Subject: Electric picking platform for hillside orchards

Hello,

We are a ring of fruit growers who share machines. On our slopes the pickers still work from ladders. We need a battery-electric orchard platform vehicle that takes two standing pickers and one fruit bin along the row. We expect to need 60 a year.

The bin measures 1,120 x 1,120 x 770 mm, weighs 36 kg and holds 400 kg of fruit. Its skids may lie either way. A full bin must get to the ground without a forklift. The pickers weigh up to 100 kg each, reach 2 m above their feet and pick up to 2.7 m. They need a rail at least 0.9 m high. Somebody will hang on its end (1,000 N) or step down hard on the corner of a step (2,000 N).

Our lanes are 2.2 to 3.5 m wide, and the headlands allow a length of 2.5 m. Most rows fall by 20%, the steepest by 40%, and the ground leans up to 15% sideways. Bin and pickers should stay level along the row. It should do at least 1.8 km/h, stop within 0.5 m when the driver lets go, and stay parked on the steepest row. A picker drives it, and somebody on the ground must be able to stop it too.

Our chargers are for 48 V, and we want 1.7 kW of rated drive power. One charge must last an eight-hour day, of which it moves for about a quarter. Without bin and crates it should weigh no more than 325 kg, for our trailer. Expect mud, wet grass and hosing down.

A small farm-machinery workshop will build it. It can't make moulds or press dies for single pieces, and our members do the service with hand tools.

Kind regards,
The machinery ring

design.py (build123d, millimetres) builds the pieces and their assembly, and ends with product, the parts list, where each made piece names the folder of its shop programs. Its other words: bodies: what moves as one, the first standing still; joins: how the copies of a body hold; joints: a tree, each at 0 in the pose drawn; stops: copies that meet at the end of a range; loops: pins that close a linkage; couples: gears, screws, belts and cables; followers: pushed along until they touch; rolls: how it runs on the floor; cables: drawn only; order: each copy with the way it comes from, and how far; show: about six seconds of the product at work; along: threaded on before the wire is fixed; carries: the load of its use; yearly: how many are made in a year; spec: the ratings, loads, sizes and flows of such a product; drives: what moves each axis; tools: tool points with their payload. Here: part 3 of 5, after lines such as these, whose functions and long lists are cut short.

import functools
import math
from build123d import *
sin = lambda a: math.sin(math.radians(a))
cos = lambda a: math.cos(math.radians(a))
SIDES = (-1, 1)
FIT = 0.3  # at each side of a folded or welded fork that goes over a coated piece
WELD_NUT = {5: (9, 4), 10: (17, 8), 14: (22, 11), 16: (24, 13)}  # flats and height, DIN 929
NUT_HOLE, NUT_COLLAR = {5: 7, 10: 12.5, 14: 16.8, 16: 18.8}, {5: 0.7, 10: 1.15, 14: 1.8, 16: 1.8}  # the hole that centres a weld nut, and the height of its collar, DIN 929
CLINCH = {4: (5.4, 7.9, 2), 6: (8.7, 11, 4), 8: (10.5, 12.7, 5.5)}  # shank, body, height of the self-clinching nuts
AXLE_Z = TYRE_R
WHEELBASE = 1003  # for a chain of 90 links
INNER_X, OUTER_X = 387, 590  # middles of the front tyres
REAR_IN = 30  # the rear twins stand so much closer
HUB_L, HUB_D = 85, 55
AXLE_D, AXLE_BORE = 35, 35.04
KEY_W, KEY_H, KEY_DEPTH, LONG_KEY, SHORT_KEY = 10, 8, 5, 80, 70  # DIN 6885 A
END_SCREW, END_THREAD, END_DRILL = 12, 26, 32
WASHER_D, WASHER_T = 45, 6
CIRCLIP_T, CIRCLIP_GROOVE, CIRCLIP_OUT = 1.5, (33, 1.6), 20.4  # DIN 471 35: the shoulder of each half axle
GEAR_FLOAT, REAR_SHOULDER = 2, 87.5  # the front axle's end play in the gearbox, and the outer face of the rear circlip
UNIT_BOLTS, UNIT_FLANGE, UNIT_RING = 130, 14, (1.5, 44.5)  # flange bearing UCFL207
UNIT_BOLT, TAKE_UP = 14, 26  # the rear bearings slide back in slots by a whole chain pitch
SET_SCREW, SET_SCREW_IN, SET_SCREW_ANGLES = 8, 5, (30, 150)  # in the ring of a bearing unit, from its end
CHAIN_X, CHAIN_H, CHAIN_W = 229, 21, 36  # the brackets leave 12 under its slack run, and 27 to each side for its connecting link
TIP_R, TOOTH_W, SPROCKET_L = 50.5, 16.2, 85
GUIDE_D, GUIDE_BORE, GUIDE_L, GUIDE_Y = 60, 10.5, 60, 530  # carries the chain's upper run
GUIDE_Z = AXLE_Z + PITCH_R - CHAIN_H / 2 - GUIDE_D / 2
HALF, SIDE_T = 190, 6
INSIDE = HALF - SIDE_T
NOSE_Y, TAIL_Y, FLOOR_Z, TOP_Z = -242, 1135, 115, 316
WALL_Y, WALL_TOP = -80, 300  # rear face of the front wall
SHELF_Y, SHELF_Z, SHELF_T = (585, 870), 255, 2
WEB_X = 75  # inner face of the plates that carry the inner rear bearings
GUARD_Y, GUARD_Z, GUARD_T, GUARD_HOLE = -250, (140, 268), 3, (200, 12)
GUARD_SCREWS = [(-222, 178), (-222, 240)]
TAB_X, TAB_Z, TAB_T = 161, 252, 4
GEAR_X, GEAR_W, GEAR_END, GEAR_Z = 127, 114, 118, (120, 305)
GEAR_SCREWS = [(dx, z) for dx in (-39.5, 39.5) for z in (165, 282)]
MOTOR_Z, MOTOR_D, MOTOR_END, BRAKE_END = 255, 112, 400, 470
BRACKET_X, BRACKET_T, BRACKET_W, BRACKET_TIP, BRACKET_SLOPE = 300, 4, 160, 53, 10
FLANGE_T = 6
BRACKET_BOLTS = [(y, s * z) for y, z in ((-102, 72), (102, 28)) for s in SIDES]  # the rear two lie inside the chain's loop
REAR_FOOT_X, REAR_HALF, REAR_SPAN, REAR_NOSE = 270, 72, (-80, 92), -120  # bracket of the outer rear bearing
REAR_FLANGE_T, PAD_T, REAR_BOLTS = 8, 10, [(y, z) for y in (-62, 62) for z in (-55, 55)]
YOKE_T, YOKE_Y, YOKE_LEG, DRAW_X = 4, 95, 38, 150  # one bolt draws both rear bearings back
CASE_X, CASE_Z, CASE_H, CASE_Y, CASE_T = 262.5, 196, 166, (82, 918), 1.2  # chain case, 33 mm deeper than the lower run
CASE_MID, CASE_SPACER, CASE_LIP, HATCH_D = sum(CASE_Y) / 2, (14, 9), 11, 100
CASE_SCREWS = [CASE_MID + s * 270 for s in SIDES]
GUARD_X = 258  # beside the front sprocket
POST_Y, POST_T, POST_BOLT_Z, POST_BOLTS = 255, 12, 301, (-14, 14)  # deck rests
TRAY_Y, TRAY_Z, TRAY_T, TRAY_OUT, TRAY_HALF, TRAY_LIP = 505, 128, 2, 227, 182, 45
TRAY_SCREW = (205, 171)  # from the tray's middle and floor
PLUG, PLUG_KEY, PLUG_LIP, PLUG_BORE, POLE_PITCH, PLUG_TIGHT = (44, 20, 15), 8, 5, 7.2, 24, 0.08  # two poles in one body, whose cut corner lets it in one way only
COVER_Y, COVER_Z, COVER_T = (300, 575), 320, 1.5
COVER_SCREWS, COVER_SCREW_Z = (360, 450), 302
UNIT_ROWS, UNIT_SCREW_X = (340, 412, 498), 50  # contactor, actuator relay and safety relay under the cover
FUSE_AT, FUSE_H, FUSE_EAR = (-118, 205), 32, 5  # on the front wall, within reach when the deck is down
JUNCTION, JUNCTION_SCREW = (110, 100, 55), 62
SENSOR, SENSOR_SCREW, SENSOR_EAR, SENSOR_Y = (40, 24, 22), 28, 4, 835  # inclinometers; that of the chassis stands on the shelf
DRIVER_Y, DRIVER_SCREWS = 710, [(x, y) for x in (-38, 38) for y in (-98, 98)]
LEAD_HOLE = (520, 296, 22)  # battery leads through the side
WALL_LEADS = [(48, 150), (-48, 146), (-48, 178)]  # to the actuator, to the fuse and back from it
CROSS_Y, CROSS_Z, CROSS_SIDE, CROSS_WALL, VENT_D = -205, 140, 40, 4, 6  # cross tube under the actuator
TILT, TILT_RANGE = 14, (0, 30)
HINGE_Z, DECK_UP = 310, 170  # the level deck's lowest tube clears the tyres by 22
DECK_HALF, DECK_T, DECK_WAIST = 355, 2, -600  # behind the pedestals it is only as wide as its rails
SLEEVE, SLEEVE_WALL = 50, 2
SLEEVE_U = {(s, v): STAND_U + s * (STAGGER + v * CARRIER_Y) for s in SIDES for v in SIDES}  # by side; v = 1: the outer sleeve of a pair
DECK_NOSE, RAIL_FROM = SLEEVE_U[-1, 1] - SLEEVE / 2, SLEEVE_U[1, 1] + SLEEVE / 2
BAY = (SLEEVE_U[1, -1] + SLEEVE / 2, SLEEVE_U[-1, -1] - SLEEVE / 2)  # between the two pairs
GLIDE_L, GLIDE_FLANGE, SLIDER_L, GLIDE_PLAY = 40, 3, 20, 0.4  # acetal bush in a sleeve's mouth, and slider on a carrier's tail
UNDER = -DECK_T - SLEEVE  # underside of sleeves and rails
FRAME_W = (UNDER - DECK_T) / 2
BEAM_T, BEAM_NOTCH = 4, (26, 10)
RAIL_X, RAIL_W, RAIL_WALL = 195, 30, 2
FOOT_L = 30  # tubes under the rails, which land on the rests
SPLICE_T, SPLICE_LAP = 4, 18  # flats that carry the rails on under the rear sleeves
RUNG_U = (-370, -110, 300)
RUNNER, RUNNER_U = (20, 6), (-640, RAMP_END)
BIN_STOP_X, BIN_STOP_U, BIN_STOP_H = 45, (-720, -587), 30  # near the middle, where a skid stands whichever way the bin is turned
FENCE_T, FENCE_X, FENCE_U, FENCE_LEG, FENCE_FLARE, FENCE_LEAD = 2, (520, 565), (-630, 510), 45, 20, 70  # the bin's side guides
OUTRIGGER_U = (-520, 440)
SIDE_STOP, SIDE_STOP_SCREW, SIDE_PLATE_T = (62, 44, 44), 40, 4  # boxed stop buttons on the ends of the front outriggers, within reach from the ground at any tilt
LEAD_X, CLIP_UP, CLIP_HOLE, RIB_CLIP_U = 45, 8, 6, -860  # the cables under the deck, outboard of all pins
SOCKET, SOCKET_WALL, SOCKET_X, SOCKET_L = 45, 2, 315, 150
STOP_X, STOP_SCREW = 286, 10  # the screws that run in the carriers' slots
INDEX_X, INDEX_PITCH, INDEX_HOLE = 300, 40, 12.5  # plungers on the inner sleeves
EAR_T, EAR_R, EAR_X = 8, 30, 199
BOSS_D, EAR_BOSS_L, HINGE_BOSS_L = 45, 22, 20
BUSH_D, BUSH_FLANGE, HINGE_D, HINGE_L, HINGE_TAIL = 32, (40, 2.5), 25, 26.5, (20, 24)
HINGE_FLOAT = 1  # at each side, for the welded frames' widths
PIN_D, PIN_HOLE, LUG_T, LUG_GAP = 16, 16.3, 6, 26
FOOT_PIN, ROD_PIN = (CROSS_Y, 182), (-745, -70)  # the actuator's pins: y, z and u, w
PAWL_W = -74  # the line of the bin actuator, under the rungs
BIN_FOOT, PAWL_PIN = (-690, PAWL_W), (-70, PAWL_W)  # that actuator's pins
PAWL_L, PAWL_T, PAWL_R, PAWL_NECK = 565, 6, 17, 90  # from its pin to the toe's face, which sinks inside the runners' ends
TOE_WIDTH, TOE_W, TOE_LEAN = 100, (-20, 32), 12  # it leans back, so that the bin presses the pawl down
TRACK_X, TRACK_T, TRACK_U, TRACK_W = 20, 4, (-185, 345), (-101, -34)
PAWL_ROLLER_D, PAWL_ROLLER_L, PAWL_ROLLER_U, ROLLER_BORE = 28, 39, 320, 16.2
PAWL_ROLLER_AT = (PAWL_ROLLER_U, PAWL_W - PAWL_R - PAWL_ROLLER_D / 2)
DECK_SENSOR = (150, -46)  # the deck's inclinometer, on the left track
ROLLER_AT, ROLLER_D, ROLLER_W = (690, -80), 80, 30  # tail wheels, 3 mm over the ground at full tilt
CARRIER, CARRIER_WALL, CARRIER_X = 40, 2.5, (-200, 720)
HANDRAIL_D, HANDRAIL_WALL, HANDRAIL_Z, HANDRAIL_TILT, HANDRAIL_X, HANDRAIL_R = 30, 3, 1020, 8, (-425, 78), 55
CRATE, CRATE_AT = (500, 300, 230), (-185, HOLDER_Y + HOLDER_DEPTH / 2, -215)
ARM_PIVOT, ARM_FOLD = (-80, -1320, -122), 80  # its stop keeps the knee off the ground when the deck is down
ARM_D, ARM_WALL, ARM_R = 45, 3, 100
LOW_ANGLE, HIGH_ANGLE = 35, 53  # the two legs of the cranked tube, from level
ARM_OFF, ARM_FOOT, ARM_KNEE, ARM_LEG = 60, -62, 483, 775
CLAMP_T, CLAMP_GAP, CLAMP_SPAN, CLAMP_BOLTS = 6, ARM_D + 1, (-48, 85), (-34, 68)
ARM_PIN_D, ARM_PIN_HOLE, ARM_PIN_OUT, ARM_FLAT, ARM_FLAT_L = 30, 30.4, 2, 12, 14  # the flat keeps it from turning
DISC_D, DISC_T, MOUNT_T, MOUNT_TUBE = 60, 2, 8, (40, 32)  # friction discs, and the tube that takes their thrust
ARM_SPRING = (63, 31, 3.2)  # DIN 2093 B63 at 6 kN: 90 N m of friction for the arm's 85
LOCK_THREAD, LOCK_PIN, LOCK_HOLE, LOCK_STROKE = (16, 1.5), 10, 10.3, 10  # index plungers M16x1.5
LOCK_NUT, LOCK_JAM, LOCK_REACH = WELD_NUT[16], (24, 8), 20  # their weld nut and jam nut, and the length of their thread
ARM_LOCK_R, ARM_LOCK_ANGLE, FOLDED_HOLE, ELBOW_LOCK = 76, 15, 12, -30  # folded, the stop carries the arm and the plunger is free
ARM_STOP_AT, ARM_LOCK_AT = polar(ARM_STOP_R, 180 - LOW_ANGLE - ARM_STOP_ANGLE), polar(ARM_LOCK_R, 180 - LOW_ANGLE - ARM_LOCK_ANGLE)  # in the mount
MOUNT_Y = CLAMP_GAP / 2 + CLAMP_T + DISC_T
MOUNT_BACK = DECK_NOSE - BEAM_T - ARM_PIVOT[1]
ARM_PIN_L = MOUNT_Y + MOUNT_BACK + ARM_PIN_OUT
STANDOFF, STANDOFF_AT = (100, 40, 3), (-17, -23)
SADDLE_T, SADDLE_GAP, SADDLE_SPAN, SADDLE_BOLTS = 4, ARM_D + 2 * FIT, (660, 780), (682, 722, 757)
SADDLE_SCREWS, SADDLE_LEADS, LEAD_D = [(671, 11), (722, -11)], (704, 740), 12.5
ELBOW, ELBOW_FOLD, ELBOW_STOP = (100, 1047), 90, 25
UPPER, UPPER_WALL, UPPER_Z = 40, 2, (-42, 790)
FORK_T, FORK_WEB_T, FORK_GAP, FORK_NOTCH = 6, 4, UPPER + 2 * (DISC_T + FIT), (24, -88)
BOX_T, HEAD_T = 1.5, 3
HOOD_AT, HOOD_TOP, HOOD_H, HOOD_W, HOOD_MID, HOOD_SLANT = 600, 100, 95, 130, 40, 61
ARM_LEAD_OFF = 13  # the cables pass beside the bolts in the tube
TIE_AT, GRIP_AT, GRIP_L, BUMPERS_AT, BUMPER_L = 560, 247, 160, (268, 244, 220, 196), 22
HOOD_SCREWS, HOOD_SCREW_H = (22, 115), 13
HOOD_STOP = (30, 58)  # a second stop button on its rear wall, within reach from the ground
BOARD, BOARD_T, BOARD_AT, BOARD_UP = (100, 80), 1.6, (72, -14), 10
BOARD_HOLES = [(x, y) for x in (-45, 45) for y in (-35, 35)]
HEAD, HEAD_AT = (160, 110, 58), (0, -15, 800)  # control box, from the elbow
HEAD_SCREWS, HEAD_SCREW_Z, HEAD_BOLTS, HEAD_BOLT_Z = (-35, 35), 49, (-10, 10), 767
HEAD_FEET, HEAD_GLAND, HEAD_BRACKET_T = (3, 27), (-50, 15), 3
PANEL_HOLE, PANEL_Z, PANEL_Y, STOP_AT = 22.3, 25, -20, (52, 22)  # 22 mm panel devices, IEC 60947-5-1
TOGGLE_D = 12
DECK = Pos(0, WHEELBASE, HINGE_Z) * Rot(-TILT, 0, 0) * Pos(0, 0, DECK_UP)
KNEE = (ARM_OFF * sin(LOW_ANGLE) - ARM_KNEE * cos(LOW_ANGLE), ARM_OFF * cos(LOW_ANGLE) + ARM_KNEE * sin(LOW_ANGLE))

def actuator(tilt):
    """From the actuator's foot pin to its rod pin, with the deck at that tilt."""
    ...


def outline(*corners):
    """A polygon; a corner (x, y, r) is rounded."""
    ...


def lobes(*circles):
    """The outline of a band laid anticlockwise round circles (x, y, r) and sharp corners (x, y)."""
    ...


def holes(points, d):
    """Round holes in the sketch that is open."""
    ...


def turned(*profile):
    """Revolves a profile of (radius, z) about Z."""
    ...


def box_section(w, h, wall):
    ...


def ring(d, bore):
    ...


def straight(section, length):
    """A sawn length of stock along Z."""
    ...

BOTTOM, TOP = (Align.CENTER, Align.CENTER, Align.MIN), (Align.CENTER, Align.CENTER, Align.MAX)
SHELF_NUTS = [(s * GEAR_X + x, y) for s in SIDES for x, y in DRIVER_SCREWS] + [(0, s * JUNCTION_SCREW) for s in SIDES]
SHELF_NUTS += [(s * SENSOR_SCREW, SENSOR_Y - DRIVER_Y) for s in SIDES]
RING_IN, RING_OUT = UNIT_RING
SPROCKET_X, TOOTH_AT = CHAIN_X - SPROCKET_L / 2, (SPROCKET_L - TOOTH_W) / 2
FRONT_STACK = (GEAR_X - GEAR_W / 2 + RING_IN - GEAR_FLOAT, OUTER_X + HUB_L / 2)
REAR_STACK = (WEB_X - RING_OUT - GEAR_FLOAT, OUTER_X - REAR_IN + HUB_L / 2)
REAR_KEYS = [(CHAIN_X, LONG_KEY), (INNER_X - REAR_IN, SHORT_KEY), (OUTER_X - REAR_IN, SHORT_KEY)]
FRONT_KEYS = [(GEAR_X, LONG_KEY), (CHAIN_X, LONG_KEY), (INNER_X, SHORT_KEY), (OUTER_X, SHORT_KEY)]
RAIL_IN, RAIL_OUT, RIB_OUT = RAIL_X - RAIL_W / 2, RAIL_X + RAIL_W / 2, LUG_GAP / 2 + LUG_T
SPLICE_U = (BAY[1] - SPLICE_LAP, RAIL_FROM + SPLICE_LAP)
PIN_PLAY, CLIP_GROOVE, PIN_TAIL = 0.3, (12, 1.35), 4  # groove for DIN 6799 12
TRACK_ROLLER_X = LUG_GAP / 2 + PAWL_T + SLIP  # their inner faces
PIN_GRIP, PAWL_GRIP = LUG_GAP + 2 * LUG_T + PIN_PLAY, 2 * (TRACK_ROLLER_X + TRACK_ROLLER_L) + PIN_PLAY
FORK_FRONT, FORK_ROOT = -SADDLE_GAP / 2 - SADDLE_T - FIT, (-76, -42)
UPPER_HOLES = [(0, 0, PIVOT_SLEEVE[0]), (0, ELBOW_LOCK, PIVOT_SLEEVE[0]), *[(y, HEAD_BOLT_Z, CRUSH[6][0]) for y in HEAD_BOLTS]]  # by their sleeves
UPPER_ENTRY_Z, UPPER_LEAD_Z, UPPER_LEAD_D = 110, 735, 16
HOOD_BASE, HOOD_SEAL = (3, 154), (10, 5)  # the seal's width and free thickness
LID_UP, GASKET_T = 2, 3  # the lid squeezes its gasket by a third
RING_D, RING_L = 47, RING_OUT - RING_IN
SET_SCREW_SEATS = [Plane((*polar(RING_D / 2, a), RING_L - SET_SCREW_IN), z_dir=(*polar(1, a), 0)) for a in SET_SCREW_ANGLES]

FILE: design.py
def make_crate():
    x, y, z = CRATE
    with BuildPart() as crate:
        with BuildSketch():
            RectangleRounded(x, y, 12)
        extrude(amount=z)
        with BuildSketch(Plane.XY.offset(4)):
            RectangleRounded(x - 24, y - 24, 6)
        extrude(amount=z, mode=Mode.SUBTRACT)
        with BuildSketch():
            Rectangle(396, 236)
        extrude(amount=4, mode=Mode.SUBTRACT)
        for planes, count in (((Plane.XZ.offset(y / 2), Plane.XZ.offset(-y / 2)), 4), ((Plane.YZ.offset(x / 2), Plane.YZ.offset(-x / 2)), 2)):
            with BuildSketch(*planes):
                with Locations((0, z / 2 - 6)), GridLocations(102, 66, count, 3):
                    Rectangle(97, 61)
            extrude(amount=8, both=True, mode=Mode.SUBTRACT)  # panels between the ribs
    return crate.part


def make_chute():
    rows = [(0, -197, 197, 117), (-178, -215, 265, 140), (-195, -262, 335, 150), (-238, -270, 375, 150), (-290, -258, 225, 130), (-355, -120, 0, 80)]
    section = lambda z, a, b, y, off: Plane.XY.offset(z) * outline((a + off, off - y), (b - off, off - y), (b - off, y - off), (a + off, y - off))
    with BuildPart() as chute:
        loft([section(*row, 0) for row in rows], ruled=True)
        loft([section(*rows[0], 2), *[section(*row, 10) for row in rows[1:-1]], section(rows[-1][0] + 4, *rows[-1][1:], 10)], ruled=True, mode=Mode.SUBTRACT)
        with BuildSketch():
            Rectangle(394, 234)
            Rectangle(390, 230, mode=Mode.SUBTRACT)
        extrude(amount=4)
        with BuildSketch(Plane.XY.offset(4)):
            RectangleRounded(430, 266, 8)
            Rectangle(390, 230, mode=Mode.SUBTRACT)
        extrude(amount=5)  # wired hem, which lies on the crate's ledge
    return chute.part


def square_plug(side, wall):  # the ribs of this and the other plugs are drawn as they lie squeezed in the tube
    with BuildPart() as plug:
        extrude(box_section(side - 2 * wall + PLUG_TIGHT, side - 2 * wall + PLUG_TIGHT, wall / 2), -14)
        with BuildSketch():
            RectangleRounded(side - 1, side - 1, 2 * wall)
        extrude(amount=3)
    return plug.part


def make_socket_plug():
    return square_plug(SOCKET, SOCKET_WALL)


def make_sleeve_plug():
    return square_plug(SLEEVE, SLEEVE_WALL)


SLEEVE_BORE = SLEEVE - 2 * SLEEVE_WALL


def make_sleeve_bush():
    with BuildPart() as bush:
        with BuildSketch():
            RectangleRounded(SLEEVE_BORE + PLUG_TIGHT, SLEEVE_BORE + PLUG_TIGHT, SLEEVE_WALL)
        extrude(amount=-GLIDE_L)
        with BuildSketch():
            RectangleRounded(SLEEVE - 1, SLEEVE - 1, 2 * SLEEVE_WALL)
        extrude(amount=GLIDE_FLANGE)
        with BuildSketch():
            RectangleRounded(CARRIER + GLIDE_PLAY, CARRIER + GLIDE_PLAY, CARRIER_WALL)
        extrude(amount=GLIDE_L, both=True, mode=Mode.SUBTRACT)
    return bush.part


def make_carrier_slider():
    shank = CARRIER - 2 * CARRIER_WALL + PLUG_TIGHT
    with BuildPart() as slider:
        with BuildSketch():
            RectangleRounded(SLEEVE_BORE - GLIDE_PLAY, SLEEVE_BORE - GLIDE_PLAY, 2 * SLEEVE_WALL)
        extrude(amount=SLIDER_L)
        chamfer(slider.edges().group_by(Axis.Z)[0] + slider.edges().group_by(Axis.Z)[-1], 1)
        extrude(box_section(shank, shank, CARRIER_WALL / 2), -GLIDE_L)
        with Locations((0, 0, -GLIDE_L)):
            Box(shank - 2, shank - 2, GLIDE_L, align=BOTTOM)
        Box(shank - 10, shank - 10, 2 * GLIDE_L, mode=Mode.SUBTRACT)
    return slider.part


def round_plug(d, bore, head):
    r, shank = d / 2, (bore + PLUG_TIGHT) / 2
    with BuildPart() as plug:
        turned((0, head), (0, 0), (shank - 2, 0), (shank - 2, -14), (shank, -14), (shank, 0), (r, 0), (r, head, head / 2))
    return plug.part


def make_rail_plug():
    return round_plug(HANDRAIL_D, HANDRAIL_D - 2 * HANDRAIL_WALL, 6)


def make_grommet(d, t):
    r, lip = d / 2, d * 0.6
    with BuildPart() as grommet:
        turned((r - 2, -2), (lip, -2), (lip, 0), (r, 0), (r, t), (lip, t), (lip, t + 2), (r - 2, t + 2))
    return grommet.part


def make_hatch_plug():
    r, t = HATCH_D / 2, CASE_T
    with BuildPart() as plug:
        turned((0, t + 2), (0, t), (r - 3, t), (r - 3, -2), (r + 3, -2), (r + 3, 0), (r, 0), (r, t), (r + 4, t), (r + 4, t + 2))
    return plug.part


def make_cable_bush():
    r, depth = (LEAD_D - 0.5 + PLUG_TIGHT) / 2, BOX_T + SADDLE_T + ARM_WALL + 1
    with BuildPart() as bush:
        turned((r - 1, -depth), (r, -depth), (r, 0), (r + 1.5, 0), (r + 1.5, 1.5), (r - 1, 1.5))
    return bush.part


def make_arm_plug():
    r, bore = ARM_D / 2, (ARM_D + PLUG_TIGHT) / 2 - ARM_WALL
    with BuildPart() as plug:
        turned((0, 3), (0, 0), (bore - 2, 0), (bore - 2, -10), (bore, -10), (bore, 0), (r - 1, 0), (r - 1, 3, 2))
        with Locations((0, ARM_LEAD_OFF, 3)):
            Hole(4.2, 3)
    return plug.part


def make_cable_clip(t, up):
    """Its barb snaps behind a wall of that thickness, and it holds the cable's middle so far up."""
    r = CLIP_HOLE / 2
    with BuildPart() as clip:
        turned((0, 0), (0, -t - 4), (r - 1.2, -t - 4), (r + 0.5, -t - 0.1), (r - 0.1, -t - 0.1), (r - 0.1, 0))
        Box(8, 10, up - 5, align=BOTTOM)
        extrude(Plane.YZ * Pos(0, up) * ring(12.4, 8.4), 4, both=True)
    return clip.part


def make_cable_tie():
    with BuildPart() as tie:
        extrude(ring(ARM_D + 3, ARM_D), 8)
        with Locations((ARM_D / 2 + 3.5, 0)):
            Box(6, 9, 8, align=BOTTOM)
    return tie.part


def panel_device(*head):
    """A 22 mm device: its head on z = 0, thread and contact block below."""
    with BuildPart() as device:
        turned((0, -36), (9.5, -36), (9.5, -12), (11, -12), (11, 0), *head)
    return device.part


def make_joystick():
    """Nothing moves unless the button on its grip is held down."""
    return panel_device((24, 0), (24, 5), (19, 7), (19, 12), (14, 15), (14, 20), (9, 24), (6, 34), (9, 50), (9, 58, 3), (5, 58), (5, 61, 1), (0, 61))


def make_stop_button():
    return panel_device((14, 0), (14, 10), (8, 10), (8, 16), (19, 16), (19, 26, 8), (0, 28))


def make_key_switch():
    with BuildPart() as switch:
        add(panel_device((14, 0), (14, 12, 2), (0, 12)))
        with BuildSketch(Plane.XZ):
            add(lobes((-4, 12), (4, 12), (0, 36, 13)))
            holes([(0, 39)], 12)
        extrude(amount=1.2, both=True)
    return switch.part


def make_mode_switch():
    with BuildPart() as switch:
        turned((0, 0), (TOGGLE_D / 2, 0), (TOGGLE_D / 2, 8), (2, 8), (3, 20, 2), (0, 20))
        Box(26, 15, 20, align=TOP)
    return switch.part


def make_plunger_body():
    r = LOCK_THREAD[0] / 2
    with BuildPart() as body:
        extrude(hexagon(19), 8)
        turned((0, -LOCK_REACH), (r, -LOCK_REACH), (r, 24), (0, 24))
        Cylinder(LOCK_PIN / 2 + 0.03, 60, mode=Mode.SUBTRACT)
    return body.part


def make_plunger_pin():
    r, tip = LOCK_PIN / 2, -LOCK_REACH - LOCK_STROKE
    with BuildPart() as pin:
        turned((0, tip), (r - 0.5, tip), (r, tip + 0.5), (r, 24), (9, 24), (9, 31), (15.5, 35), (15.5, 42, 3), (0, 42))
    return pin.part


def make_gland():
    with BuildPart() as gland:
        turned((5, -8), (8, -8), (8, 0), (7.6, 0), (7.6, 5.5), (10.6, 5.5), (10.6, 19.5), (7.6, 25), (5, 25))
        with BuildSketch():
            RegularPolygon(9.5, 6, major_radius=False)
            holes([(0, 0)], 10)
        extrude(amount=3.5)
    return gland.part


# ================================================================ standard parts
HEX = {5: (8, 3.5, 4.7, 6.2), 6: (10, 4, 5.2, 7), 8: (13, 5.3, 6.8, 9.2), 10: (16, 6.4, 8.4, 11.4), 12: (18, 7.5, 10.8, 14.4), 14: (21, 8.8, 12.8, 17)}  # flats, head, nut, lock nut
BUTTON = {3: (5.7, 1.65, 2), 4: (7.6, 2.2, 2.5), 5: (9.5, 2.75, 3), 6: (10.5, 3.3, 4), 8: (14, 4.4, 5)}  # head, height, key
WASHERS = {10: (10.5, 20, 2), 14: (15, 28, 2.5)}


def hexagon(flats, bore=0):
    with BuildSketch() as section:
        RegularPolygon(flats / 2, 6, major_radius=False)
        if bore:
            holes([(0, 0)], bore)
    return section.sketch


def make_bolt(d, length):
    with BuildPart() as bolt:
        extrude(hexagon(HEX[d][0]), HEX[d][1])
        Cylinder(d / 2, length, align=TOP)
    return bolt.part


def make_screw(d, length):
    head, height, key = BUTTON[d]
    with BuildPart() as screw:
        turned((0, -length), (d / 2, -length), (d / 2, 0), (head / 2, 0), (head / 2, height * 0.2), (head * 0.4, height * 0.65), (key * 0.62, height), (0, height))
        extrude(Plane.XY.offset(height) * hexagon(key), -height * 0.7, mode=Mode.SUBTRACT)
    return screw.part


def make_lock_nut(d):
    flats, _, body, height = HEX[d]
    with BuildPart() as nut:
        extrude(hexagon(flats, d), body)
        extrude(ring(flats * 0.88, d), height)
    return nut.part


def make_plain_nut(flats, d, height):
    return straight(hexagon(flats, d), height)

def make_weld_nut(d):
    """Its collar sits in the hole; its projections are melted down."""
    flats, height = WELD_NUT[d]
    with BuildPart() as nut:
        extrude(hexagon(flats, d), height)
        extrude(ring(NUT_HOLE[d] - 0.1, d), -NUT_COLLAR[d])
    return nut.part


def make_set_screw(d):
    with BuildPart() as screw:
        turned((0, -d), (d / 2 - 1.25, -d), (d / 2, 1.25 - d), (d / 2, 0), (0, 0))
        extrude(hexagon(d / 2), -3, mode=Mode.SUBTRACT)
    return screw.part


def make_circlip():
    with BuildPart() as clip:
        with BuildSketch():
            with Locations((-1, 0)):
                Circle(CIRCLIP_OUT - 1)
            with Locations(*[(CIRCLIP_OUT - 1.5, s * 4.5) for s in SIDES]):
                Circle(3)
            holes([(0, 0)], CIRCLIP_GROOVE[0])
            holes([(CIRCLIP_OUT - 1.5, s * 4.5) for s in SIDES], 2.5)
            Rectangle(2 * CIRCLIP_OUT, 4, align=(Align.MIN, Align.CENTER), mode=Mode.SUBTRACT)
        extrude(amount=CIRCLIP_T)
    return clip.part


def make_washer(d):
    bore, outside, t = WASHERS[d]
    return straight(ring(outside, bore), t)


def make_disc_spring(outside, bore, height):  # drawn pressed flat
    return straight(ring(outside, bore), height)


def make_clinch_nut(d, knurl=0):
    shank, body, height = CLINCH[d][0] + knurl, *CLINCH[d][1:]
    with BuildPart() as nut:
        turned((d / 2, -0.9), (shank / 2, -0.9), (shank / 2, 0), (body / 2, 0), (body / 2, height), (d / 2, height))
    return nut.part


def make_standoff():
    return straight(ring(4.2, 3), BOARD_UP)


def make_key(length):
    with BuildPart() as key:
        with BuildSketch():
            SlotOverall(length, KEY_W)
        extrude(amount=KEY_H)
    return key.part


def make_e_clip():
    with BuildPart() as clip:
        with BuildSketch():
            add(ring(23, CLIP_GROOVE[0]))
            add(outline((0, -5.2), (12, -5.2), (12, 5.2), (0, 5.2)), mode=Mode.SUBTRACT)
        extrude(amount=1.3)
    return clip.part


# ================================================================ where each copy goes, and in what order
X, Y, Z = Vector(1, 0, 0), Vector(0, 1, 0), Vector(0, 0, 1)
HAND = {-1: "left", 1: "right"}
PLACES, BODIES, JOINS = {}, {"chassis": []}, []


def at(point, z=Z, x=None):
    """A place: its origin, and where its Z and X point."""
    z = Vector(z)
    return Plane(point, x if x is not None else (Y if abs(z.normalized().X) > 0.9 else X - z.normalized() * z.normalized().X), z).location


def way_of(frame, way):
    return (frame * Pos(way)).position - frame.position


def point_of(frame, point):
    return (frame * Pos(point)).position


class Bench:
    """Pieces that are put together in turn, in a frame of their own, on one body."""

    def __init__(self, name, body, frame=Location(), steps=None):
        self.name, self.body, self.frame, self.steps = name, body, frame, [] if steps is None else steps

    def on(self, frame=Location(), body=None):
        """The same bench, in another frame or for another body."""
        return Bench(self.name, body or self.body, self.frame * frame, self.steps)

    def copy(self, piece, place):
        PLACES.setdefault(piece, []).append(self.frame * place)
        BODIES.setdefault(self.body, []).append(name := f"{piece}-{len(PLACES[piece])}")
        return name

    def step(self, names, way, travel, **more):
        if isinstance(way, list):
            move = {"path": [way_of(self.frame, leg) for leg in way]}
        else:
            move = {"from": way_of(self.frame, way).normalized(), "travel": travel} if self.steps and not more.get("in_place") else {}
        self.steps.append({"put": names, **move, **more})

    def fit(self, piece, place, way=None, travel=40, **joins):
        """way: where it comes from (its own Z if not given), or its moves outward. joins: weld, press, glue or rests, with the copies."""
        name = self.copy(piece, place)
        self.step([name], way_of(place, Z) if way is None else way, travel)
        JOINS.extend([name, other, kind] for kind, others in joins.items() for other in ([others] if isinstance(others, str) else others))
        return name

    def mount(self, group, way, travel):
        self.steps.append({"group": group.name, "steps": group.steps})
        self.steps.append({"put": ["@" + group.name], **({"from": way_of(self.frame, way).normalized(), "travel": travel} if len(self.steps) > 1 else {})})

    def bolt(self, d, length, point, out, grip=None, kind="Bolt", nut_way=None):
        """A bolt whose head bears at point, and with grip a lock nut so far below."""
        name = self.fit(f"{kind} M{d}x{length}", at(point, out), travel=length + 2)
        if grip:
            self.fit(f"Lock nut M{d}", at(Vector(point) - Vector(out) * grip, -Vector(out)), nut_way, length - grip + 2)
        return name

    def screw(self, d, length, point, out, grip=None, nut_way=None):
        return self.bolt(d, length, point, out, grip, "Screw", nut_way)


def across(s, x, y=0, z=0):
    """On side s, with Z outward and X to the rear."""
    return at((s * x, y, z), X * s, Y)


def upright(x):
    """For a plate drawn in y and z, from x to the right."""
    return at((x, 0, 0), X, Y)


def facing(y, x=0, z=0):
    """For a plate drawn in x and z, from y to the front."""
    return at((x, y, z), -Y, X)


# Screws in tapped holes, weld nuts and clinch nuts go in with medium thread-locking compound; all others have lock nuts.
line = Bench("vehicle", "chassis")

# ---------------------------------------------------------------- chassis, MAG welded
weld = Bench("chassis weldment", "chassis")
side = {-1: weld.fit("Side plate", upright(-HALF))}
front_wall = weld.fit("Front wall", facing(WALL_Y), X, weld=side[-1])
nutted = Bench("shelf with nuts", "chassis", Pos(0, DRIVER_Y, SHELF_Z - SHELF_T))
shelf = nutted.fit("Shelf", Location())
for x, y in SHELF_NUTS:
    nutted.fit("Weld nut M5", at((x, y, 0), -Z), travel=150, weld=shelf)
weld.mount(nutted, X, 40)
JOINS.append([shelf, side[-1], "weld"])
floor_pan = weld.fit("Floor pan", Pos(0, 0, FLOOR_Z), -Z, weld=[side[-1], front_wall, shelf])
cross_tube = weld.fit("Cross tube", at((-INSIDE, CROSS_Y, CROSS_Z), X, Y), X, weld=side[-1])
rear_wall = weld.fit("Rear wall", facing(TAIL_Y), X, weld=side[-1])
for x in (-WEB_X - SIDE_T, WEB_X):
    weld.fit("Bearing web", upright(x), Z, 200, weld=[shelf, floor_pan, rear_wall])
side[1] = weld.fit("Side plate", upright(INSIDE), X, weld=[front_wall, shelf, floor_pan, cross_tube, rear_wall])
for x in (-LUG_GAP / 2 - LUG_T, LUG_GAP / 2):
    weld.fit("Foot lug", at((x, *FOOT_PIN), X, Y), Z, weld=cross_tube)
for s in SIDES:
    weld.fit("Hinge boss", at((s * INSIDE, WHEELBASE, HINGE_Z), X * -s), weld=side[s])
line.mount(weld, Z, 0)

# ---------------------------------------------------------------- drive: gear motors, axles, chains
gearbox, output, sprockets, chains, tyres, axle_frames, inner_rings = {}, {}, {}, {}, {}, {}, {}
for s in SIDES:
    front, rear = (line.on(body=f"{end} {HAND[s]} axle") for end in ("front", "rear"))
    gearbox[s] = line.copy("Gearbox", Pos(s * GEAR_X, 0, AXLE_Z))
    output[s] = front.copy("Gear output", across(s, GEAR_X, 0, AXLE_Z))
    line.step([gearbox[s], output[s], line.copy("Motor", at((s * GEAR_X, GEAR_END, MOTOR_Z), Y)), line.copy("Brake", at((s * GEAR_X, MOTOR_END, MOTOR_Z), Y))], Z, 260)
    for dx, z in GEAR_SCREWS:
        line.bolt(8, 20, (s * GEAR_X + dx, WALL_Y - SIDE_T, z), -Y)

    def bearing(bench, axle, x, y, way, piece="Bearing ring"):
        """A flange bearing whose foot lies at x and faces outward (way 1) or inward (-1). Gives the place of its ring."""
        place = at((s * x, y, AXLE_Z), X * s * way, Y * way)
        bench.step([bench.copy("Bearing housing", place), bench.on(body=axle.body).copy(piece, place * Pos(0, 0, RING_IN))], X * s * way, 12)
        return place * Pos(0, 0, RING_IN)

    def keyed_axle(name, axle, y, keys, shoulder):
        group = Bench(f"keyed {axle.body}", axle.body)
        group.fit(name, across(s, 0, y, AXLE_Z))
        group.fit("Circlip 35", across(s, shoulder - CIRCLIP_T, y, AXLE_Z), X * -s, 130)
        if shoulder < SPROCKET_X:
            group.fit("Bearing spacer", across(s, shoulder, y, AXLE_Z), travel=530)
        for x, length in keys:
            key(group, x, y, length)
        return group

    def key(bench, x, y, length):
        bench.fit(f"Key {KEY_W}x{KEY_H}x{length}", at((s * x, y, AXLE_Z + s * (AXLE_D / 2 - KEY_DEPTH)), Z * s, X), travel=10)

    def end_screw(axle, x, y, way):
        axle.fit("End washer", at((s * x, y, AXLE_Z), X * s * way), travel=10)
        axle.bolt(END_SCREW, 25, (s * (x + way * WASHER_T), y, AXLE_Z), X * s * way)

    line.mount(keyed_axle("Front axle", front, 0, FRONT_KEYS[:2], SPROCKET_X), X * s, 150)
    end_screw(front, FRONT_STACK[0], 0, -1)
    inner_rings[s] = bearing(line, rear, WEB_X, WHEELBASE, -1, "Locking ring")
    yoke = Bench(f"{HAND[s]} yoke", "chassis", at((0, WHEELBASE + YOKE_Y, AXLE_Z), -Y, X * s))
    strap = yoke.fit("Draw yoke", Location())
    yoke.fit("Weld nut M10", Pos(DRAW_X, 0, YOKE_T), weld=strap)
    line.mount(yoke, -Z, 160)
    washer = WASHERS[UNIT_BOLT][2]
    line.fit("Washer M14", across(s, WEB_X + SIDE_T, WHEELBASE - UNIT_BOLTS / 2, AXLE_Z), travel=10)
    for v, t in ((-1, washer), (1, YOKE_T)):  # class 10.9, on bare faces
        line.bolt(UNIT_BOLT, 45, (s * (WEB_X + SIDE_T + t), WHEELBASE + v * UNIT_BOLTS / 2, AXLE_Z), X * s, t + SIDE_T + UNIT_FLANGE)
    line.mount(keyed_axle("Rear axle", rear, WHEELBASE, REAR_KEYS[:1], REAR_SHOULDER), X * s, 200)
    sprockets[s] = [axle.fit("Sprocket", across(s, SPROCKET_X, y, AXLE_Z), travel=480) for axle, y in ((front, 0), (rear, WHEELBASE))]
    front.fit("Bracket spacer", across(s, SPROCKET_X + SPROCKET_L, 0, AXLE_Z), travel=400)

    bracket = Bench(f"{HAND[s]} bracket", "chassis")
    bridge = bracket.fit("Bracket bridge", across(s, BRACKET_X - BRACKET_T, 0, AXLE_Z))
    for v in SIDES:
        bracket.fit(f"Weld nut M{UNIT_BOLT}", at((s * (BRACKET_X - BRACKET_T), v * UNIT_BOLTS / 2, AXLE_Z), X * -s), travel=110, weld=bridge)
    bracket.fit("Sprocket guard", across(s, GUARD_X - CASE_T, 0, AXLE_Z), X * -s, 70, weld=bridge)
    root = bracket.fit("Bracket flange", across(s, HALF, 0, AXLE_Z), X * -s, weld=bridge)
    bracket.fit("Bracket face", at((s * (HALF + FLANGE_T), -(BRACKET_W + BRACKET_T) / 2, AXLE_Z), -Y, X * s), weld=[root, bridge])
    bearing(bracket, front, BRACKET_X, 0, 1)
    for v in SIDES:
        bracket.bolt(UNIT_BOLT, 30, (s * (BRACKET_X + UNIT_FLANGE), v * UNIT_BOLTS / 2, AXLE_Z), X * s)
    line.mount(bracket, X * s, 480)
    for y, z in BRACKET_BOLTS:  # the rear two go into the gearbox
        line.bolt(10, 25 if y < 0 else 30, (s * (HALF + FLANGE_T), y, AXLE_Z + z), X * s, FLANGE_T + SIDE_T if y < 0 else None)

    bracket = Bench(f"{HAND[s]} rear bracket", "chassis")
    root = bracket.fit("Rear flange", across(s, HALF, WHEELBASE, AXLE_Z))
    bridge = bracket.fit("Rear bridge", across(s, REAR_FOOT_X - PAD_T - BRACKET_T, WHEELBASE, AXLE_Z), weld=root)
    bracket.fit("Bearing pad", across(s, REAR_FOOT_X - PAD_T, WHEELBASE, AXLE_Z), weld=bridge)
    bearing(bracket, rear, REAR_FOOT_X, WHEELBASE, 1)
    for v in SIDES:
        bracket.bolt(UNIT_BOLT, 25, (s * (REAR_FOOT_X + UNIT_FLANGE), WHEELBASE + v * UNIT_BOLTS / 2, AXLE_Z), X * s)
    line.mount(bracket, X * s, 420)
    for y, z in REAR_BOLTS:  # class 10.9, from inside the open tail: the chain is tightened with wheels and case on
        if y < 0:
            line.fit("Washer M10", at((s * INSIDE, WHEELBASE + y, AXLE_Z + z), X * -s), travel=10)
        line.bolt(10, 16 if y < 0 else 20, (s * (INSIDE - (WASHERS[10][2] if y < 0 else YOKE_T)), WHEELBASE + y, AXLE_Z + z), X * -s)
    line.bolt(10, 55, (s * DRAW_X, TAIL_Y, AXLE_Z), Y)

    chains[s] = line.copy("Chain", across(s, CHAIN_X, 0, AXLE_Z))
    line.step([chains[s]], Z, 0, in_place="opened")
    line.fit("Chain guide", across(s, HALF, GUIDE_Y, GUIDE_Z), travel=70)
    line.bolt(10, 80, (s * (HALF + GUIDE_L), GUIDE_Y, GUIDE_Z), X * s, GUIDE_L + SIDE_T)
    case = Bench(f"{HAND[s]} chain case", "chassis")
    middle = at((s * (CASE_X - CASE_T), CASE_MID, CASE_Z), X * s, Y * s)
    sheet = case.fit("Chain case", middle)
    for y in CASE_SCREWS:
        case.fit("Case spacer", across(s, HALF, y, CASE_Z), X * -s, 85, weld=sheet)
    case.fit("Hatch plug", middle, travel=10, snap=sheet)
    line.mount(case, X * s, 400)
    for y in CASE_SCREWS:
        line.bolt(8, 80, (s * CASE_X, y, CASE_Z), X * s)
    axle_frames[s] = [(front, 0, 0, FRONT_STACK[1]), (rear, WHEELBASE, REAR_IN, REAR_STACK[1])]

# ---------------------------------------------------------------- actuator
PUSH = actuator(TILT)
ACTUATOR = at((0, *FOOT_PIN), PUSH, X)
swing, stroke = line.on(ACTUATOR, "actuator"), line.on(ACTUATOR, "actuator rod")
line.step([swing.copy("Actuator body", Location()), stroke.copy("Actuator rod", at((0, 0, PUSH.length), Z, X))], Z, 200)
for x, z in WALL_LEADS:
    line.fit("Grommet 22", facing(WALL_Y, x, z), travel=12, snap=front_wall)


def pin_with_clip(bench, piece, y, z, grip=PIN_GRIP, clip_way=-Y):
    place = at(((PIN_PLAY - grip) / 2, y, z), X, -Y)
    bench.fit(piece, place, -X, grip + 12)
    bench.fit("E-clip 12", place * at((0, 0, grip), Z, way_of(place.inverse(), -clip_way)), clip_way, 20)


pin_with_clip(line, "Load pin", *FOOT_PIN)

# ---------------------------------------------------------------- guard, rests, electrics, trays
FUSE_WALL = WALL_Y - SIDE_T
line.fit("Fuse holder", at((FUSE_AT[0], FUSE_WALL, FUSE_AT[1]), Y), -Y)
for s in SIDES:
    line.screw(5, 10, (FUSE_AT[0] + s * UNIT_SCREW_X, FUSE_WALL - FUSE_EAR, FUSE_AT[1]), -Y)
guard = Bench("front guard", "chassis")
guard.fit("Front guard", facing(GUARD_Y + GUARD_T))
for s in SIDES:
    guard.fit("Guard tab", facing(GUARD_Y, s * TAB_X, TAB_Z))
    guard.screw(6, 16, (s * TAB_X, GUARD_Y - TAB_T, TAB_Z), -Y, TAB_T + GUARD_T)
line.mount(guard, -Y, 80)
rests, trays = {}, {}
for s in SIDES:
    for y, z in GUARD_SCREWS:
        line.bolt(6, 10, (s * (HALF + GUARD_T), y, z), X * s)
    rests[s] = line.fit("Deck rest", at((HALF if s > 0 else -HALF - POST_T, POST_Y, POST_BOLT_Z), X, Y), X * s)
    for y in POST_BOLTS:
        line.bolt(6, 30, (s * (HALF + POST_T), POST_Y + y, POST_BOLT_Z), X * s, POST_T + SIDE_T)
    line.fit("Controller", Pos(s * GEAR_X, DRIVER_Y, SHELF_Z), travel=100)
    for x, y in DRIVER_SCREWS:
        line.screw(5, 12, (s * GEAR_X + x, DRIVER_Y + y, SHELF_Z + 4), Z)
    line.fit("Grommet 22", across(s, INSIDE, *LEAD_HOLE[:2]), travel=12, snap=side[s])
line.fit("Junction box", Pos(0, DRIVER_Y, SHELF_Z), travel=100)
for v in SIDES:
    line.screw(5, 12, (0, DRIVER_Y + v * JUNCTION_SCREW, SHELF_Z + 4), Z)
line.fit("Inclinometer", Pos(0, SENSOR_Y, SHELF_Z), travel=100)
for s in SIDES:
    line.screw(5, 12, (s * SENSOR_SCREW, SENSOR_Y, SHELF_Z + SENSOR_EAR), Z)

cover = Bench("cover", "chassis")
lid = cover.fit("Cover", Pos(0, 0, COVER_Z - COVER_T))
for s in SIDES:
    for y in COVER_SCREWS:
        cover.fit("Clinch nut M6", at((s * (INSIDE - COVER_T), y, COVER_SCREW_Z), X * -s), travel=10, press=lid)
for unit, y in zip(("Contactor", "Actuator relay", "Safety relay"), UNIT_ROWS):
    cover.fit(unit, Pos(0, y, COVER_Z - COVER_T), -Z, 100)
    for s in SIDES:
        cover.screw(5, 10, (s * UNIT_SCREW_X, y, COVER_Z), Z)
line.mount(cover, Z, 120)
for s in SIDES:
    for y in COVER_SCREWS:
        line.screw(6, 12, (s * HALF, y, COVER_SCREW_Z), X * s)
    trays[s] = line.fit("Battery tray", at((s * HALF, TRAY_Y, TRAY_Z), Z, X * s), X * s, 80)
    for v in SIDES:
        line.bolt(6, 8, (s * (HALF + TRAY_T), TRAY_Y + v * TRAY_SCREW[0], TRAY_Z + TRAY_SCREW[1]), X * s)

# ---------------------------------------------------------------- deck, MAG welded and galvanised as one
weld = Bench("deck weldment", "deck", DECK)
sheet = weld.fit("Deck sheet", Pos(0, 0, -DECK_T))
sleeves = {}
SLEEVE_AT = {(s, v): at((0, u, FRAME_W), X * s, Y * s) for (s, v), u in SLEEVE_U.items()}
for (s, v), place in SLEEVE_AT.items():
    tube = Bench(f"sleeve {len(sleeves) + 1}", "deck", DECK * place)
    sleeves[s, v] = tube.fit("Sleeve" if v > 0 else "Lock sleeve", Location())
    tube.fit("Weld nut M10", at((0, -SLEEVE / 2, STOP_X), -Y), weld=sleeves[s, v])
    if v < 0:
        tube.fit("Weld nut M16", at((SLEEVE / 2, 0, INDEX_X), X), weld=sleeves[s, v])
    weld.mount(tube, -Z, 60)
    JOINS.append([sleeves[s, v], sheet, "weld"])
JOINS += [[sleeves[s, 1], sleeves[-s, -1], "weld"] for s in SIDES]
inner, hindmost = [sleeves[s, -1] for s in SIDES], sleeves[1, 1]
beam = weld.fit("Front beam", facing(DECK_NOSE), weld=[sleeves[-1, 1], sheet])
rails, runners = {}, []
for s in SIDES:
    short = weld.fit("Short rail", at((s * RAIL_X, BAY[0], FRAME_W), Y, -X), -Z, 60, weld=[sheet, *inner])
    rails[s] = weld.fit("Long rail", at((s * RAIL_X, RAIL_FROM, FRAME_W), Y, -X), -Z, 60, weld=[sheet, hindmost])
    splice = weld.fit("Rail splice", at((s * RAIL_X, SPLICE_U[0], UNDER - SPLICE_T / 2), Y, X), -Z, weld=[short, inner[0], hindmost, rails[s]])
    weld.fit("Rest foot", across(s, RAIL_X - FOOT_L / 2, POST_Y - WHEELBASE, UNDER - SPLICE_T - CROSS_SIDE / 2), -Z, weld=splice)
    weld.fit("Roller arm", upright(s * (RAIL_IN - LUG_T / 2) - LUG_T / 2), -Z, 60, weld=rails[s])
rungs = [weld.fit("Deck rung", at((-RAIL_IN, u, FRAME_W), X, Y), -Z, 60, weld=[sheet, *rails.values()]) for u in RUNG_U]
ribs = [weld.fit("Centre rib", upright(x), -Z, 60, weld=[sheet, *inner, hindmost]) for x in (-LUG_GAP / 2 - LUG_T, LUG_GAP / 2)]
for x in (-TRACK_X - TRACK_T, TRACK_X):
    weld.fit("Pawl track", upright(x), -Z, weld=rungs[1:])
ear_boss = {}
for s in SIDES:
    ear = weld.fit("Hinge ear", upright(s * EAR_X - EAR_T / 2), -Z, weld=rails[s])
    ear_boss[s] = weld.fit("Ear boss", across(s, HALF + BUSH_FLANGE[1] + HINGE_FLOAT, 0, -DECK_UP), weld=ear)
    arms = [weld.fit("Outrigger", at((s * RAIL_OUT, u, FRAME_W), X * s, Y * s), -Z, 60, weld=rails[s]) for u in OUTRIGGER_U]
    weld.fit("Bin guide", Pos(0, sum(FENCE_U) / 2, -DECK_T) * Rot(0, 0, 90 - 90 * s), Z, weld=arms)
    weld.fit("Stop plate", across(s, FENCE_X[1], OUTRIGGER_U[0], FRAME_W), weld=arms[0])
    runners.append(weld.fit("Runner", at((s * RAIL_X, RUNNER_U[0], RUNNER[1] / 2), Y, X), Z, weld=sheet))
    weld.fit("Bin stop", upright(s * BIN_STOP_X - LUG_T / 2), Z, weld=sheet)
    weld.fit("Bar socket", at((s * SOCKET_X, DECK_NOSE, SOCKET / 2), Y, X), Z, weld=sheet)
ARM = Pos(*ARM_PIVOT)
rear_mount = weld.fit("Rear mount", facing(DECK_NOSE - BEAM_T, ARM_PIVOT[0], ARM_PIVOT[2]), weld=beam)
standoff = weld.fit("Arm standoff", at((ARM_PIVOT[0] + STANDOFF_AT[0], DECK_NOSE - BEAM_T - MOUNT_T, STANDOFF_AT[1]), -Y, X), weld=rear_mount)
strut = weld.fit("Mount tube", ARM * facing(MOUNT_BACK - MOUNT_T), weld=rear_mount)
plate = Bench("arm mount", "deck", DECK * ARM)
mount = plate.fit("Arm mount", facing(MOUNT_Y + MOUNT_T))
plate.fit("Stop pin", facing(MOUNT_Y + MOUNT_T - 0.5, *ARM_STOP_AT), weld=mount)
plate.fit("Weld nut M16", facing(MOUNT_Y + MOUNT_T, *ARM_LOCK_AT) * Rot(180, 0, 0), weld=mount)
weld.mount(plate, -Y, 40)
JOINS += [[mount, standoff, "weld"], [mount, strut, "weld"]]
for s in SIDES:
    weld.fit("Hinge bush", across(s, HALF + BUSH_FLANGE[1] + HINGE_FLOAT, 0, -DECK_UP), X * -s, 30, press=ear_boss[s])
    weld.fit("Socket plug", facing(DECK_NOSE, s * SOCKET_X, SOCKET / 2), travel=20, press=f"Bar socket-{(s + 3) // 2}")
weld.fit("Cable clip 6", at((RIB_OUT, RIB_CLIP_U, UNDER - CLIP_UP), X, Y), travel=12, snap=ribs[1])
for which, place in SLEEVE_AT.items():
    weld.fit("Sleeve bush", place * Pos(0, 0, DECK_HALF), travel=GLIDE_L + 5, press=sleeves[which])
weld.fit("Inclinometer", at((-TRACK_X - TRACK_T, *DECK_SENSOR), -X, Y), travel=30)
for v in SIDES:
    weld.screw(5, 10, (-TRACK_X - TRACK_T - SENSOR_EAR, DECK_SENSOR[0] + v * SENSOR_SCREW, DECK_SENSOR[1]), -X)
for s in SIDES:
    weld.fit("Side stop", across(s, FENCE_X[1] + SIDE_PLATE_T, OUTRIGGER_U[0], FRAME_W))
    for v in SIDES:
        weld.screw(5, 10, (s * (FENCE_X[1] + SIDE_PLATE_T + SENSOR_EAR), OUTRIGGER_U[0] + v * SIDE_STOP_SCREW, FRAME_W), X * s)

# ---------------------------------------------------------------- bin pawl, which holds the bin and lowers it down the tipped deck; tail wheels
ram = weld.on(body="bin rod")
weld.step([weld.copy("Bin actuator", at((0, *BIN_FOOT), Y, X)), ram.copy("Bin rod", at((0, *PAWL_PIN), Y, X))], -Z, 130)
pin_with_clip(weld, "Actuator pin", *BIN_FOOT, clip_way=-Z)
pawl = Bench("pawl", "pawl", DECK * Pos(0, *PAWL_PIN))
toe = pawl.fit("Pawl toe", Pos(0, PAWL_L, -PAWL_W) * Rot(-TOE_LEAN, 0, 0) * facing(PAWL_T))
bars = [pawl.fit("Pawl", upright(x), -Y, weld=toe) for x in (-LUG_GAP / 2 - PAWL_T, LUG_GAP / 2)]
weld.mount(pawl, -Z, 170)
for s in SIDES:
    ram.fit("Track roller", across(s, TRACK_ROLLER_X, *PAWL_PIN), travel=10)
pin_with_clip(ram, "Pawl pin", *PAWL_PIN, PAWL_GRIP)
pawl_roller = weld.fit("Pawl roller", at((-PAWL_ROLLER_L / 2, *PAWL_ROLLER_AT), X), -Z)
pin_with_clip(weld, "Pawl pin", *PAWL_ROLLER_AT, PAWL_GRIP)
ROLLER_X = RAIL_IN - LUG_T
for s in SIDES:
    weld.fit("Roller sleeve", at((s * ROLLER_X, *ROLLER_AT), X * -s))
    weld.on(body=f"{HAND[s]} roller").fit("Roller", at((s * (ROLLER_X - 0.5), *ROLLER_AT), X * -s))
    weld.fit("Washer M10", at((s * (ROLLER_X - ROLLER_W - 1), *ROLLER_AT), X * -s), travel=10)
    weld.bolt(10, 55, (s * (ROLLER_X - ROLLER_W - 3), *ROLLER_AT), X * -s, ROLLER_W + 3 + LUG_T)
    for rung, u in zip(rungs[:2], RUNG_U):
        weld.fit("Cable clip 2", at((s * LEAD_X, u, UNDER), -Z, Y), travel=10, snap=rung)
line.mount(weld, Z, 300)
deck = line.on(DECK, "deck")
for s in SIDES:
    line.fit("Hinge pin", at((s * HALF, WHEELBASE, HINGE_Z), X * -s), X * s, 55)
    line.fit("End washer", at((s * (INSIDE - HINGE_BOSS_L), WHEELBASE, HINGE_Z), X * -s), [X * -s * 12, Z * 10, Y * 175])
    line.fit("Bolt M12x25", at((s * (INSIDE - HINGE_BOSS_L - WASHER_T), WHEELBASE, HINGE_Z), X * -s), [X * -s * 27, Y * 175])
pin_with_clip(deck, "Actuator pin", *ROD_PIN)

# ---------------------------------------------------------------- wheels
for s in SIDES:
    for axle, y, closer, end in axle_frames[s]:
        for size, x in (("Inner", INNER_X - closer), ("Outer", OUTER_X - closer)):
            key(axle, x, y, SHORT_KEY)
            place = at((s * x, y, AXLE_Z), X, Y * s)
            tyres[axle.body] = axle.copy(f"{size} tyre", place)
            axle.step([tyres[axle.body], axle.copy(f"{size} rim", place)], X * s, end - x + 130)
            if size == "Inner":
                axle.fit("Twin spacer", across(s, x + HUB_L / 2, y, AXLE_Z), travel=210)
        end_screw(axle, end, y, 1)
    for seat in SET_SCREW_SEATS:
        axle.fit("Set screw M8x8", inner_rings[s] * seat.location * Pos(0, 0, SET_SCREW - (RING_D - AXLE_D) / 2), travel=10)

# ---------------------------------------------------------------- control arm
LOW = at((0, 0, 0), Y, (-cos(LOW_ANGLE), 0, sin(LOW_ANGLE)))  # x along the lower leg
HIGH = at((KNEE[0], 0, KNEE[1]), -Y, (cos(HIGH_ANGLE), 0, sin(HIGH_ANGLE)))  # x along the upper leg
UP = Pos(ELBOW[0], 0, ELBOW[1])
arm = Bench("arm", "arm", DECK * ARM)
low, high, elbow = arm.on(LOW), arm.on(HIGH), arm.on(UP)
tube = low.fit("Cranked tube", Location())
for x in CLAMP_BOLTS:
    low.fit("Clamp sleeve", at((x, ARM_OFF - ARM_D / 2, 0), Y), travel=50, weld=tube)
for x in SADDLE_BOLTS:
    high.fit("Saddle sleeve", Pos(x, 0, -ARM_D / 2), travel=50, weld=tube)
for x in BUMPERS_AT:
    low.fit("Bumper ring", at((x, ARM_OFF, 0), X), -X, x + 100, glue=tube)
high.fit("Grip sleeve", at((GRIP_AT, 0, 0), X), X, 560, glue=tube)
arm.step([tie := high.copy("Cable tie", at((TIE_AT, 0, 0), X, -Z))], Z, 0, in_place="tied")
JOINS.append([tie, tube, "tie"])
clamp = Bench("arm clamp", "arm", low.frame)
jaw = clamp.fit("Arm clamp", Location())
boss = clamp.fit("Clamp boss", Pos(0, 0, -CLAMP_GAP / 2), weld=jaw)
clamp.fit("Clamp plate", Pos(0, 0, CLAMP_GAP / 2), weld=[jaw, boss])
low.mount(clamp, -X, 160)
low.fit("Arm plug", at((ARM_FOOT, ARM_OFF, 0), -X, -Y), travel=20, press=tube)
high.fit("Arm plug", at((ARM_LEG, 0, 0), X, Z), travel=20, press=tube)
for x in CLAMP_BOLTS:
    low.bolt(10, 65, (x, ARM_OFF + ARM_D / 2 + CLAMP_T, 0), Y, ARM_D + CLAMP_T)
high.fit("Elbow saddle", Location(), Y, 70)
fork = Bench("elbow fork", "arm", elbow.frame)  # welded on a gauge; its bolts draw webs and cheeks in
web = fork.fit("Fork web", facing(FORK_FRONT))
cheeks = [fork.fit("Fork cheek", upright(x), Y, weld=web) for x in (-FORK_GAP / 2 - FORK_T, FORK_GAP / 2)]
fork.fit("Fork web", facing(FORK_WEB_T - FORK_FRONT), Y, weld=cheeks)
fork.fit("Weld nut M16", at((-FORK_GAP / 2 - FORK_T, 0, ELBOW_LOCK), -X), weld=cheeks[0])
fork.fit("Elbow stop", at((-FORK_GAP / 2 - FORK_T, ELBOW_STOP, -ELBOW_STOP), X), travel=60, weld=cheeks)
fork.fit("Elbow strap", at((0, 1, 26), Z, -Y), -Y, weld=cheeks)
elbow.mount(fork, Z, 90)
for x in SADDLE_BOLTS:
    half = SADDLE_GAP / 2 + SADDLE_T if x == SADDLE_BOLTS[0] else FORK_WEB_T - FORK_FRONT
    high.bolt(8, 65 if x == SADDLE_BOLTS[0] else 75, (x, 0, -half), -Z, 2 * half)

HOOD = HIGH * at((HOOD_AT, ARM_D / 2 + SADDLE_T, HOOD_MID), Y, X)
base = Bench("hood base", "arm", DECK * ARM * HOOD)
floor = base.fit("Hood base", Location())
for s in SIDES:
    for x in HOOD_SCREWS:
        base.fit("Clinch nut M4", at((x, s * (HOOD_W / 2 - 2 * BOX_T - FIT), HOOD_SCREW_H), Y * -s), travel=10, press=floor)
for x, y in BOARD_HOLES:
    base.fit("Standoff M3x10", Pos(BOARD_AT[0] + x, BOARD_AT[1] + y), -Z, 14, press=floor)
base.fit("Hood seal", Pos(HOOD_BASE[1] - HOOD_SEAL[0] / 2, 0, BOX_T), glue=floor)
box = arm.on(HOOD)
box.mount(base, Z, 30)
for x, y in SADDLE_SCREWS:
    box.screw(4, 6, (x - HOOD_AT, HOOD_MID - y, BOX_T), Z)
for x in SADDLE_LEADS:
    box.fit("Cable bush", Pos(x - HOOD_AT, HOOD_MID, BOX_T), travel=10, press=floor)
box.fit("Control board", Pos(*BOARD_AT, BOARD_UP))
for x, y in BOARD_HOLES:
    box.screw(3, 6, (BOARD_AT[0] + x, BOARD_AT[1] + y, BOARD_UP + BOARD_T), Z)


def panel(bench, piece, place, t=BOX_T):
    bench.fit(piece, place)
    bench.fit("Panel nut M22", place * at((0, 0, -t), -Z), travel=37)


hood = Bench("hood", "arm", box.frame)
hood.fit("Hood", Pos(0, 0, HOOD_H))
panel(hood, "Stop button", at((HOOD_STOP[0], HOOD_W / 2, HOOD_STOP[1]), Y))
box.mount(hood, Z, 100)
for s in SIDES:
    for x in HOOD_SCREWS:
        box.screw(4, 8, (x, s * HOOD_W / 2, HOOD_SCREW_H), Y * s)

upper = Bench("upper arm", "upper arm", elbow.frame)
mast = upper.fit("Upper arm", Location())
for piece, (y, z, _) in zip(("Pivot sleeve", "Pivot sleeve", "Head sleeve", "Head sleeve"), UPPER_HOLES):
    upper.fit(piece, at((-UPPER / 2, y, z), X), travel=45, weld=mast)
upper.fit("Grommet 16", at((0, UPPER / 2 - UPPER_WALL, UPPER_ENTRY_Z), Y), travel=8, snap=mast)
upper.fit("Grommet 16", at((UPPER_WALL - UPPER / 2, 0, UPPER_LEAD_Z), -X), travel=8, snap=mast)
head = Bench("control box", "upper arm", elbow.frame * Pos(*HEAD_AT))
tub = head.fit("Head box", Location())

for s in SIDES:
    for y in HEAD_SCREWS:
        head.fit("Clinch nut M4", at((s * (HEAD[0] / 2 - HEAD_T), y, HEAD_SCREW_Z), X * -s), travel=10, press=tub)
head.fit("Head bracket", Pos(0, -HEAD_AT[1]), -Z)
for y in HEAD_FEET:
    head.screw(5, 14, (0, y, HEAD_T), Z, HEAD_T + HEAD_BRACKET_T)
head.fit("Gland M16", at((*HEAD_GLAND, 0), -Z), travel=12)
head.fit("Gland nut M16", Pos(*HEAD_GLAND, HEAD_T), travel=10)
panel(head, "Key switch", at((-HEAD[0] / 2, PANEL_Y, PANEL_Z), -X, Z), HEAD_T)
head.fit("Mode switch", at((HEAD[0] / 2 - HEAD_T, PANEL_Y, PANEL_Z), X), -X, 24)
head.fit("Panel nut M12", at((HEAD[0] / 2, PANEL_Y, PANEL_Z), X), travel=22)
upper.mount(head, Z, 60)
for y in HEAD_BOLTS:
    upper.bolt(6, 55, (UPPER / 2 + HEAD_BRACKET_T, y, HEAD_BOLT_Z), X, UPPER + 2 * HEAD_BRACKET_T)
on_head = upper.on(Pos(*HEAD_AT))
top = Bench("control box lid", "upper arm", head.frame * Pos(0, 0, HEAD[2] + LID_UP))
cap = top.fit("Head lid", Location())
top.fit("Lid gasket", Pos(0, 0, -GASKET_T), -Z, 25, glue=cap)
panel(top, "Joystick", Pos(0, 0, BOX_T))
panel(top, "Stop button", Pos(*STOP_AT, BOX_T))
on_head.mount(top, Z, 50)
for s in SIDES:
    for y in HEAD_SCREWS:
        on_head.screw(4, 8, (s * (HEAD[0] / 2 + BOX_T), y, HEAD_SCREW_Z), X * s)
elbow.mount(upper, Z, 80)
for s in SIDES:
    elbow.fit("Elbow disc", at((s * UPPER / 2, 0, 0), X * s), Y + Z, 70)
elbow.fit("Disc spring 20", at((FORK_GAP / 2 + FORK_T, 0, 0), X), travel=10)
elbow.bolt(10, 70, (-FORK_GAP / 2 - FORK_T, 0, 0), -X, FORK_GAP + 2 * FORK_T + 1.2)
LOCKS, pins = {}, {}


def plunger(bench, name, place, *aside):
    LOCKS[name] = bench.body, bench.frame * place
    pins[name] = bench.on(body=name).copy("Plunger pin", place)
    bench.step([bench.copy("Plunger body", place), pins[name]], [way_of(place, Z) * (LOCK_REACH + LOCK_STROKE + 2), *aside], 0)


plunger(elbow, "elbow lock", at((-FORK_GAP / 2 - FORK_T - LOCK_NUT[1], 0, ELBOW_LOCK), -X))

foot = deck.on(ARM)
foot.mount(arm, -Y, 60)
foot.fit("Base disc", facing(MOUNT_Y), -Z, 70)
foot.fit("Arm pin", facing(MOUNT_BACK + ARM_PIN_OUT), travel=ARM_PIN_L + 5)
foot.fit("Base disc", facing(DISC_T - MOUNT_Y), travel=10)
foot.fit("Disc spring 63", at((0, MOUNT_BACK, 0), Y), travel=10)
for u, out in ((-MOUNT_Y, -Y), (MOUNT_BACK + ARM_SPRING[2], Y)):  # the front bolt is tight on the pin; the rear one sets the friction
    foot.fit("End washer", at((0, u, 0), out), travel=10)
    foot.bolt(END_SCREW, 25, Y * u + out * WASHER_T, out)
plunger(foot, "arm lock", facing(MOUNT_Y + MOUNT_T + LOCK_NUT[1], *ARM_LOCK_AT) * Rot(180, 0, 0), X * -100)

# ---------------------------------------------------------------- pedestals: the left one is the right one turned round
STANDS, GUARDS, HANDRAILS, carriers, posts, steps, treads, stop_screws = {}, {}, {}, {}, {}, {}, {}, {}
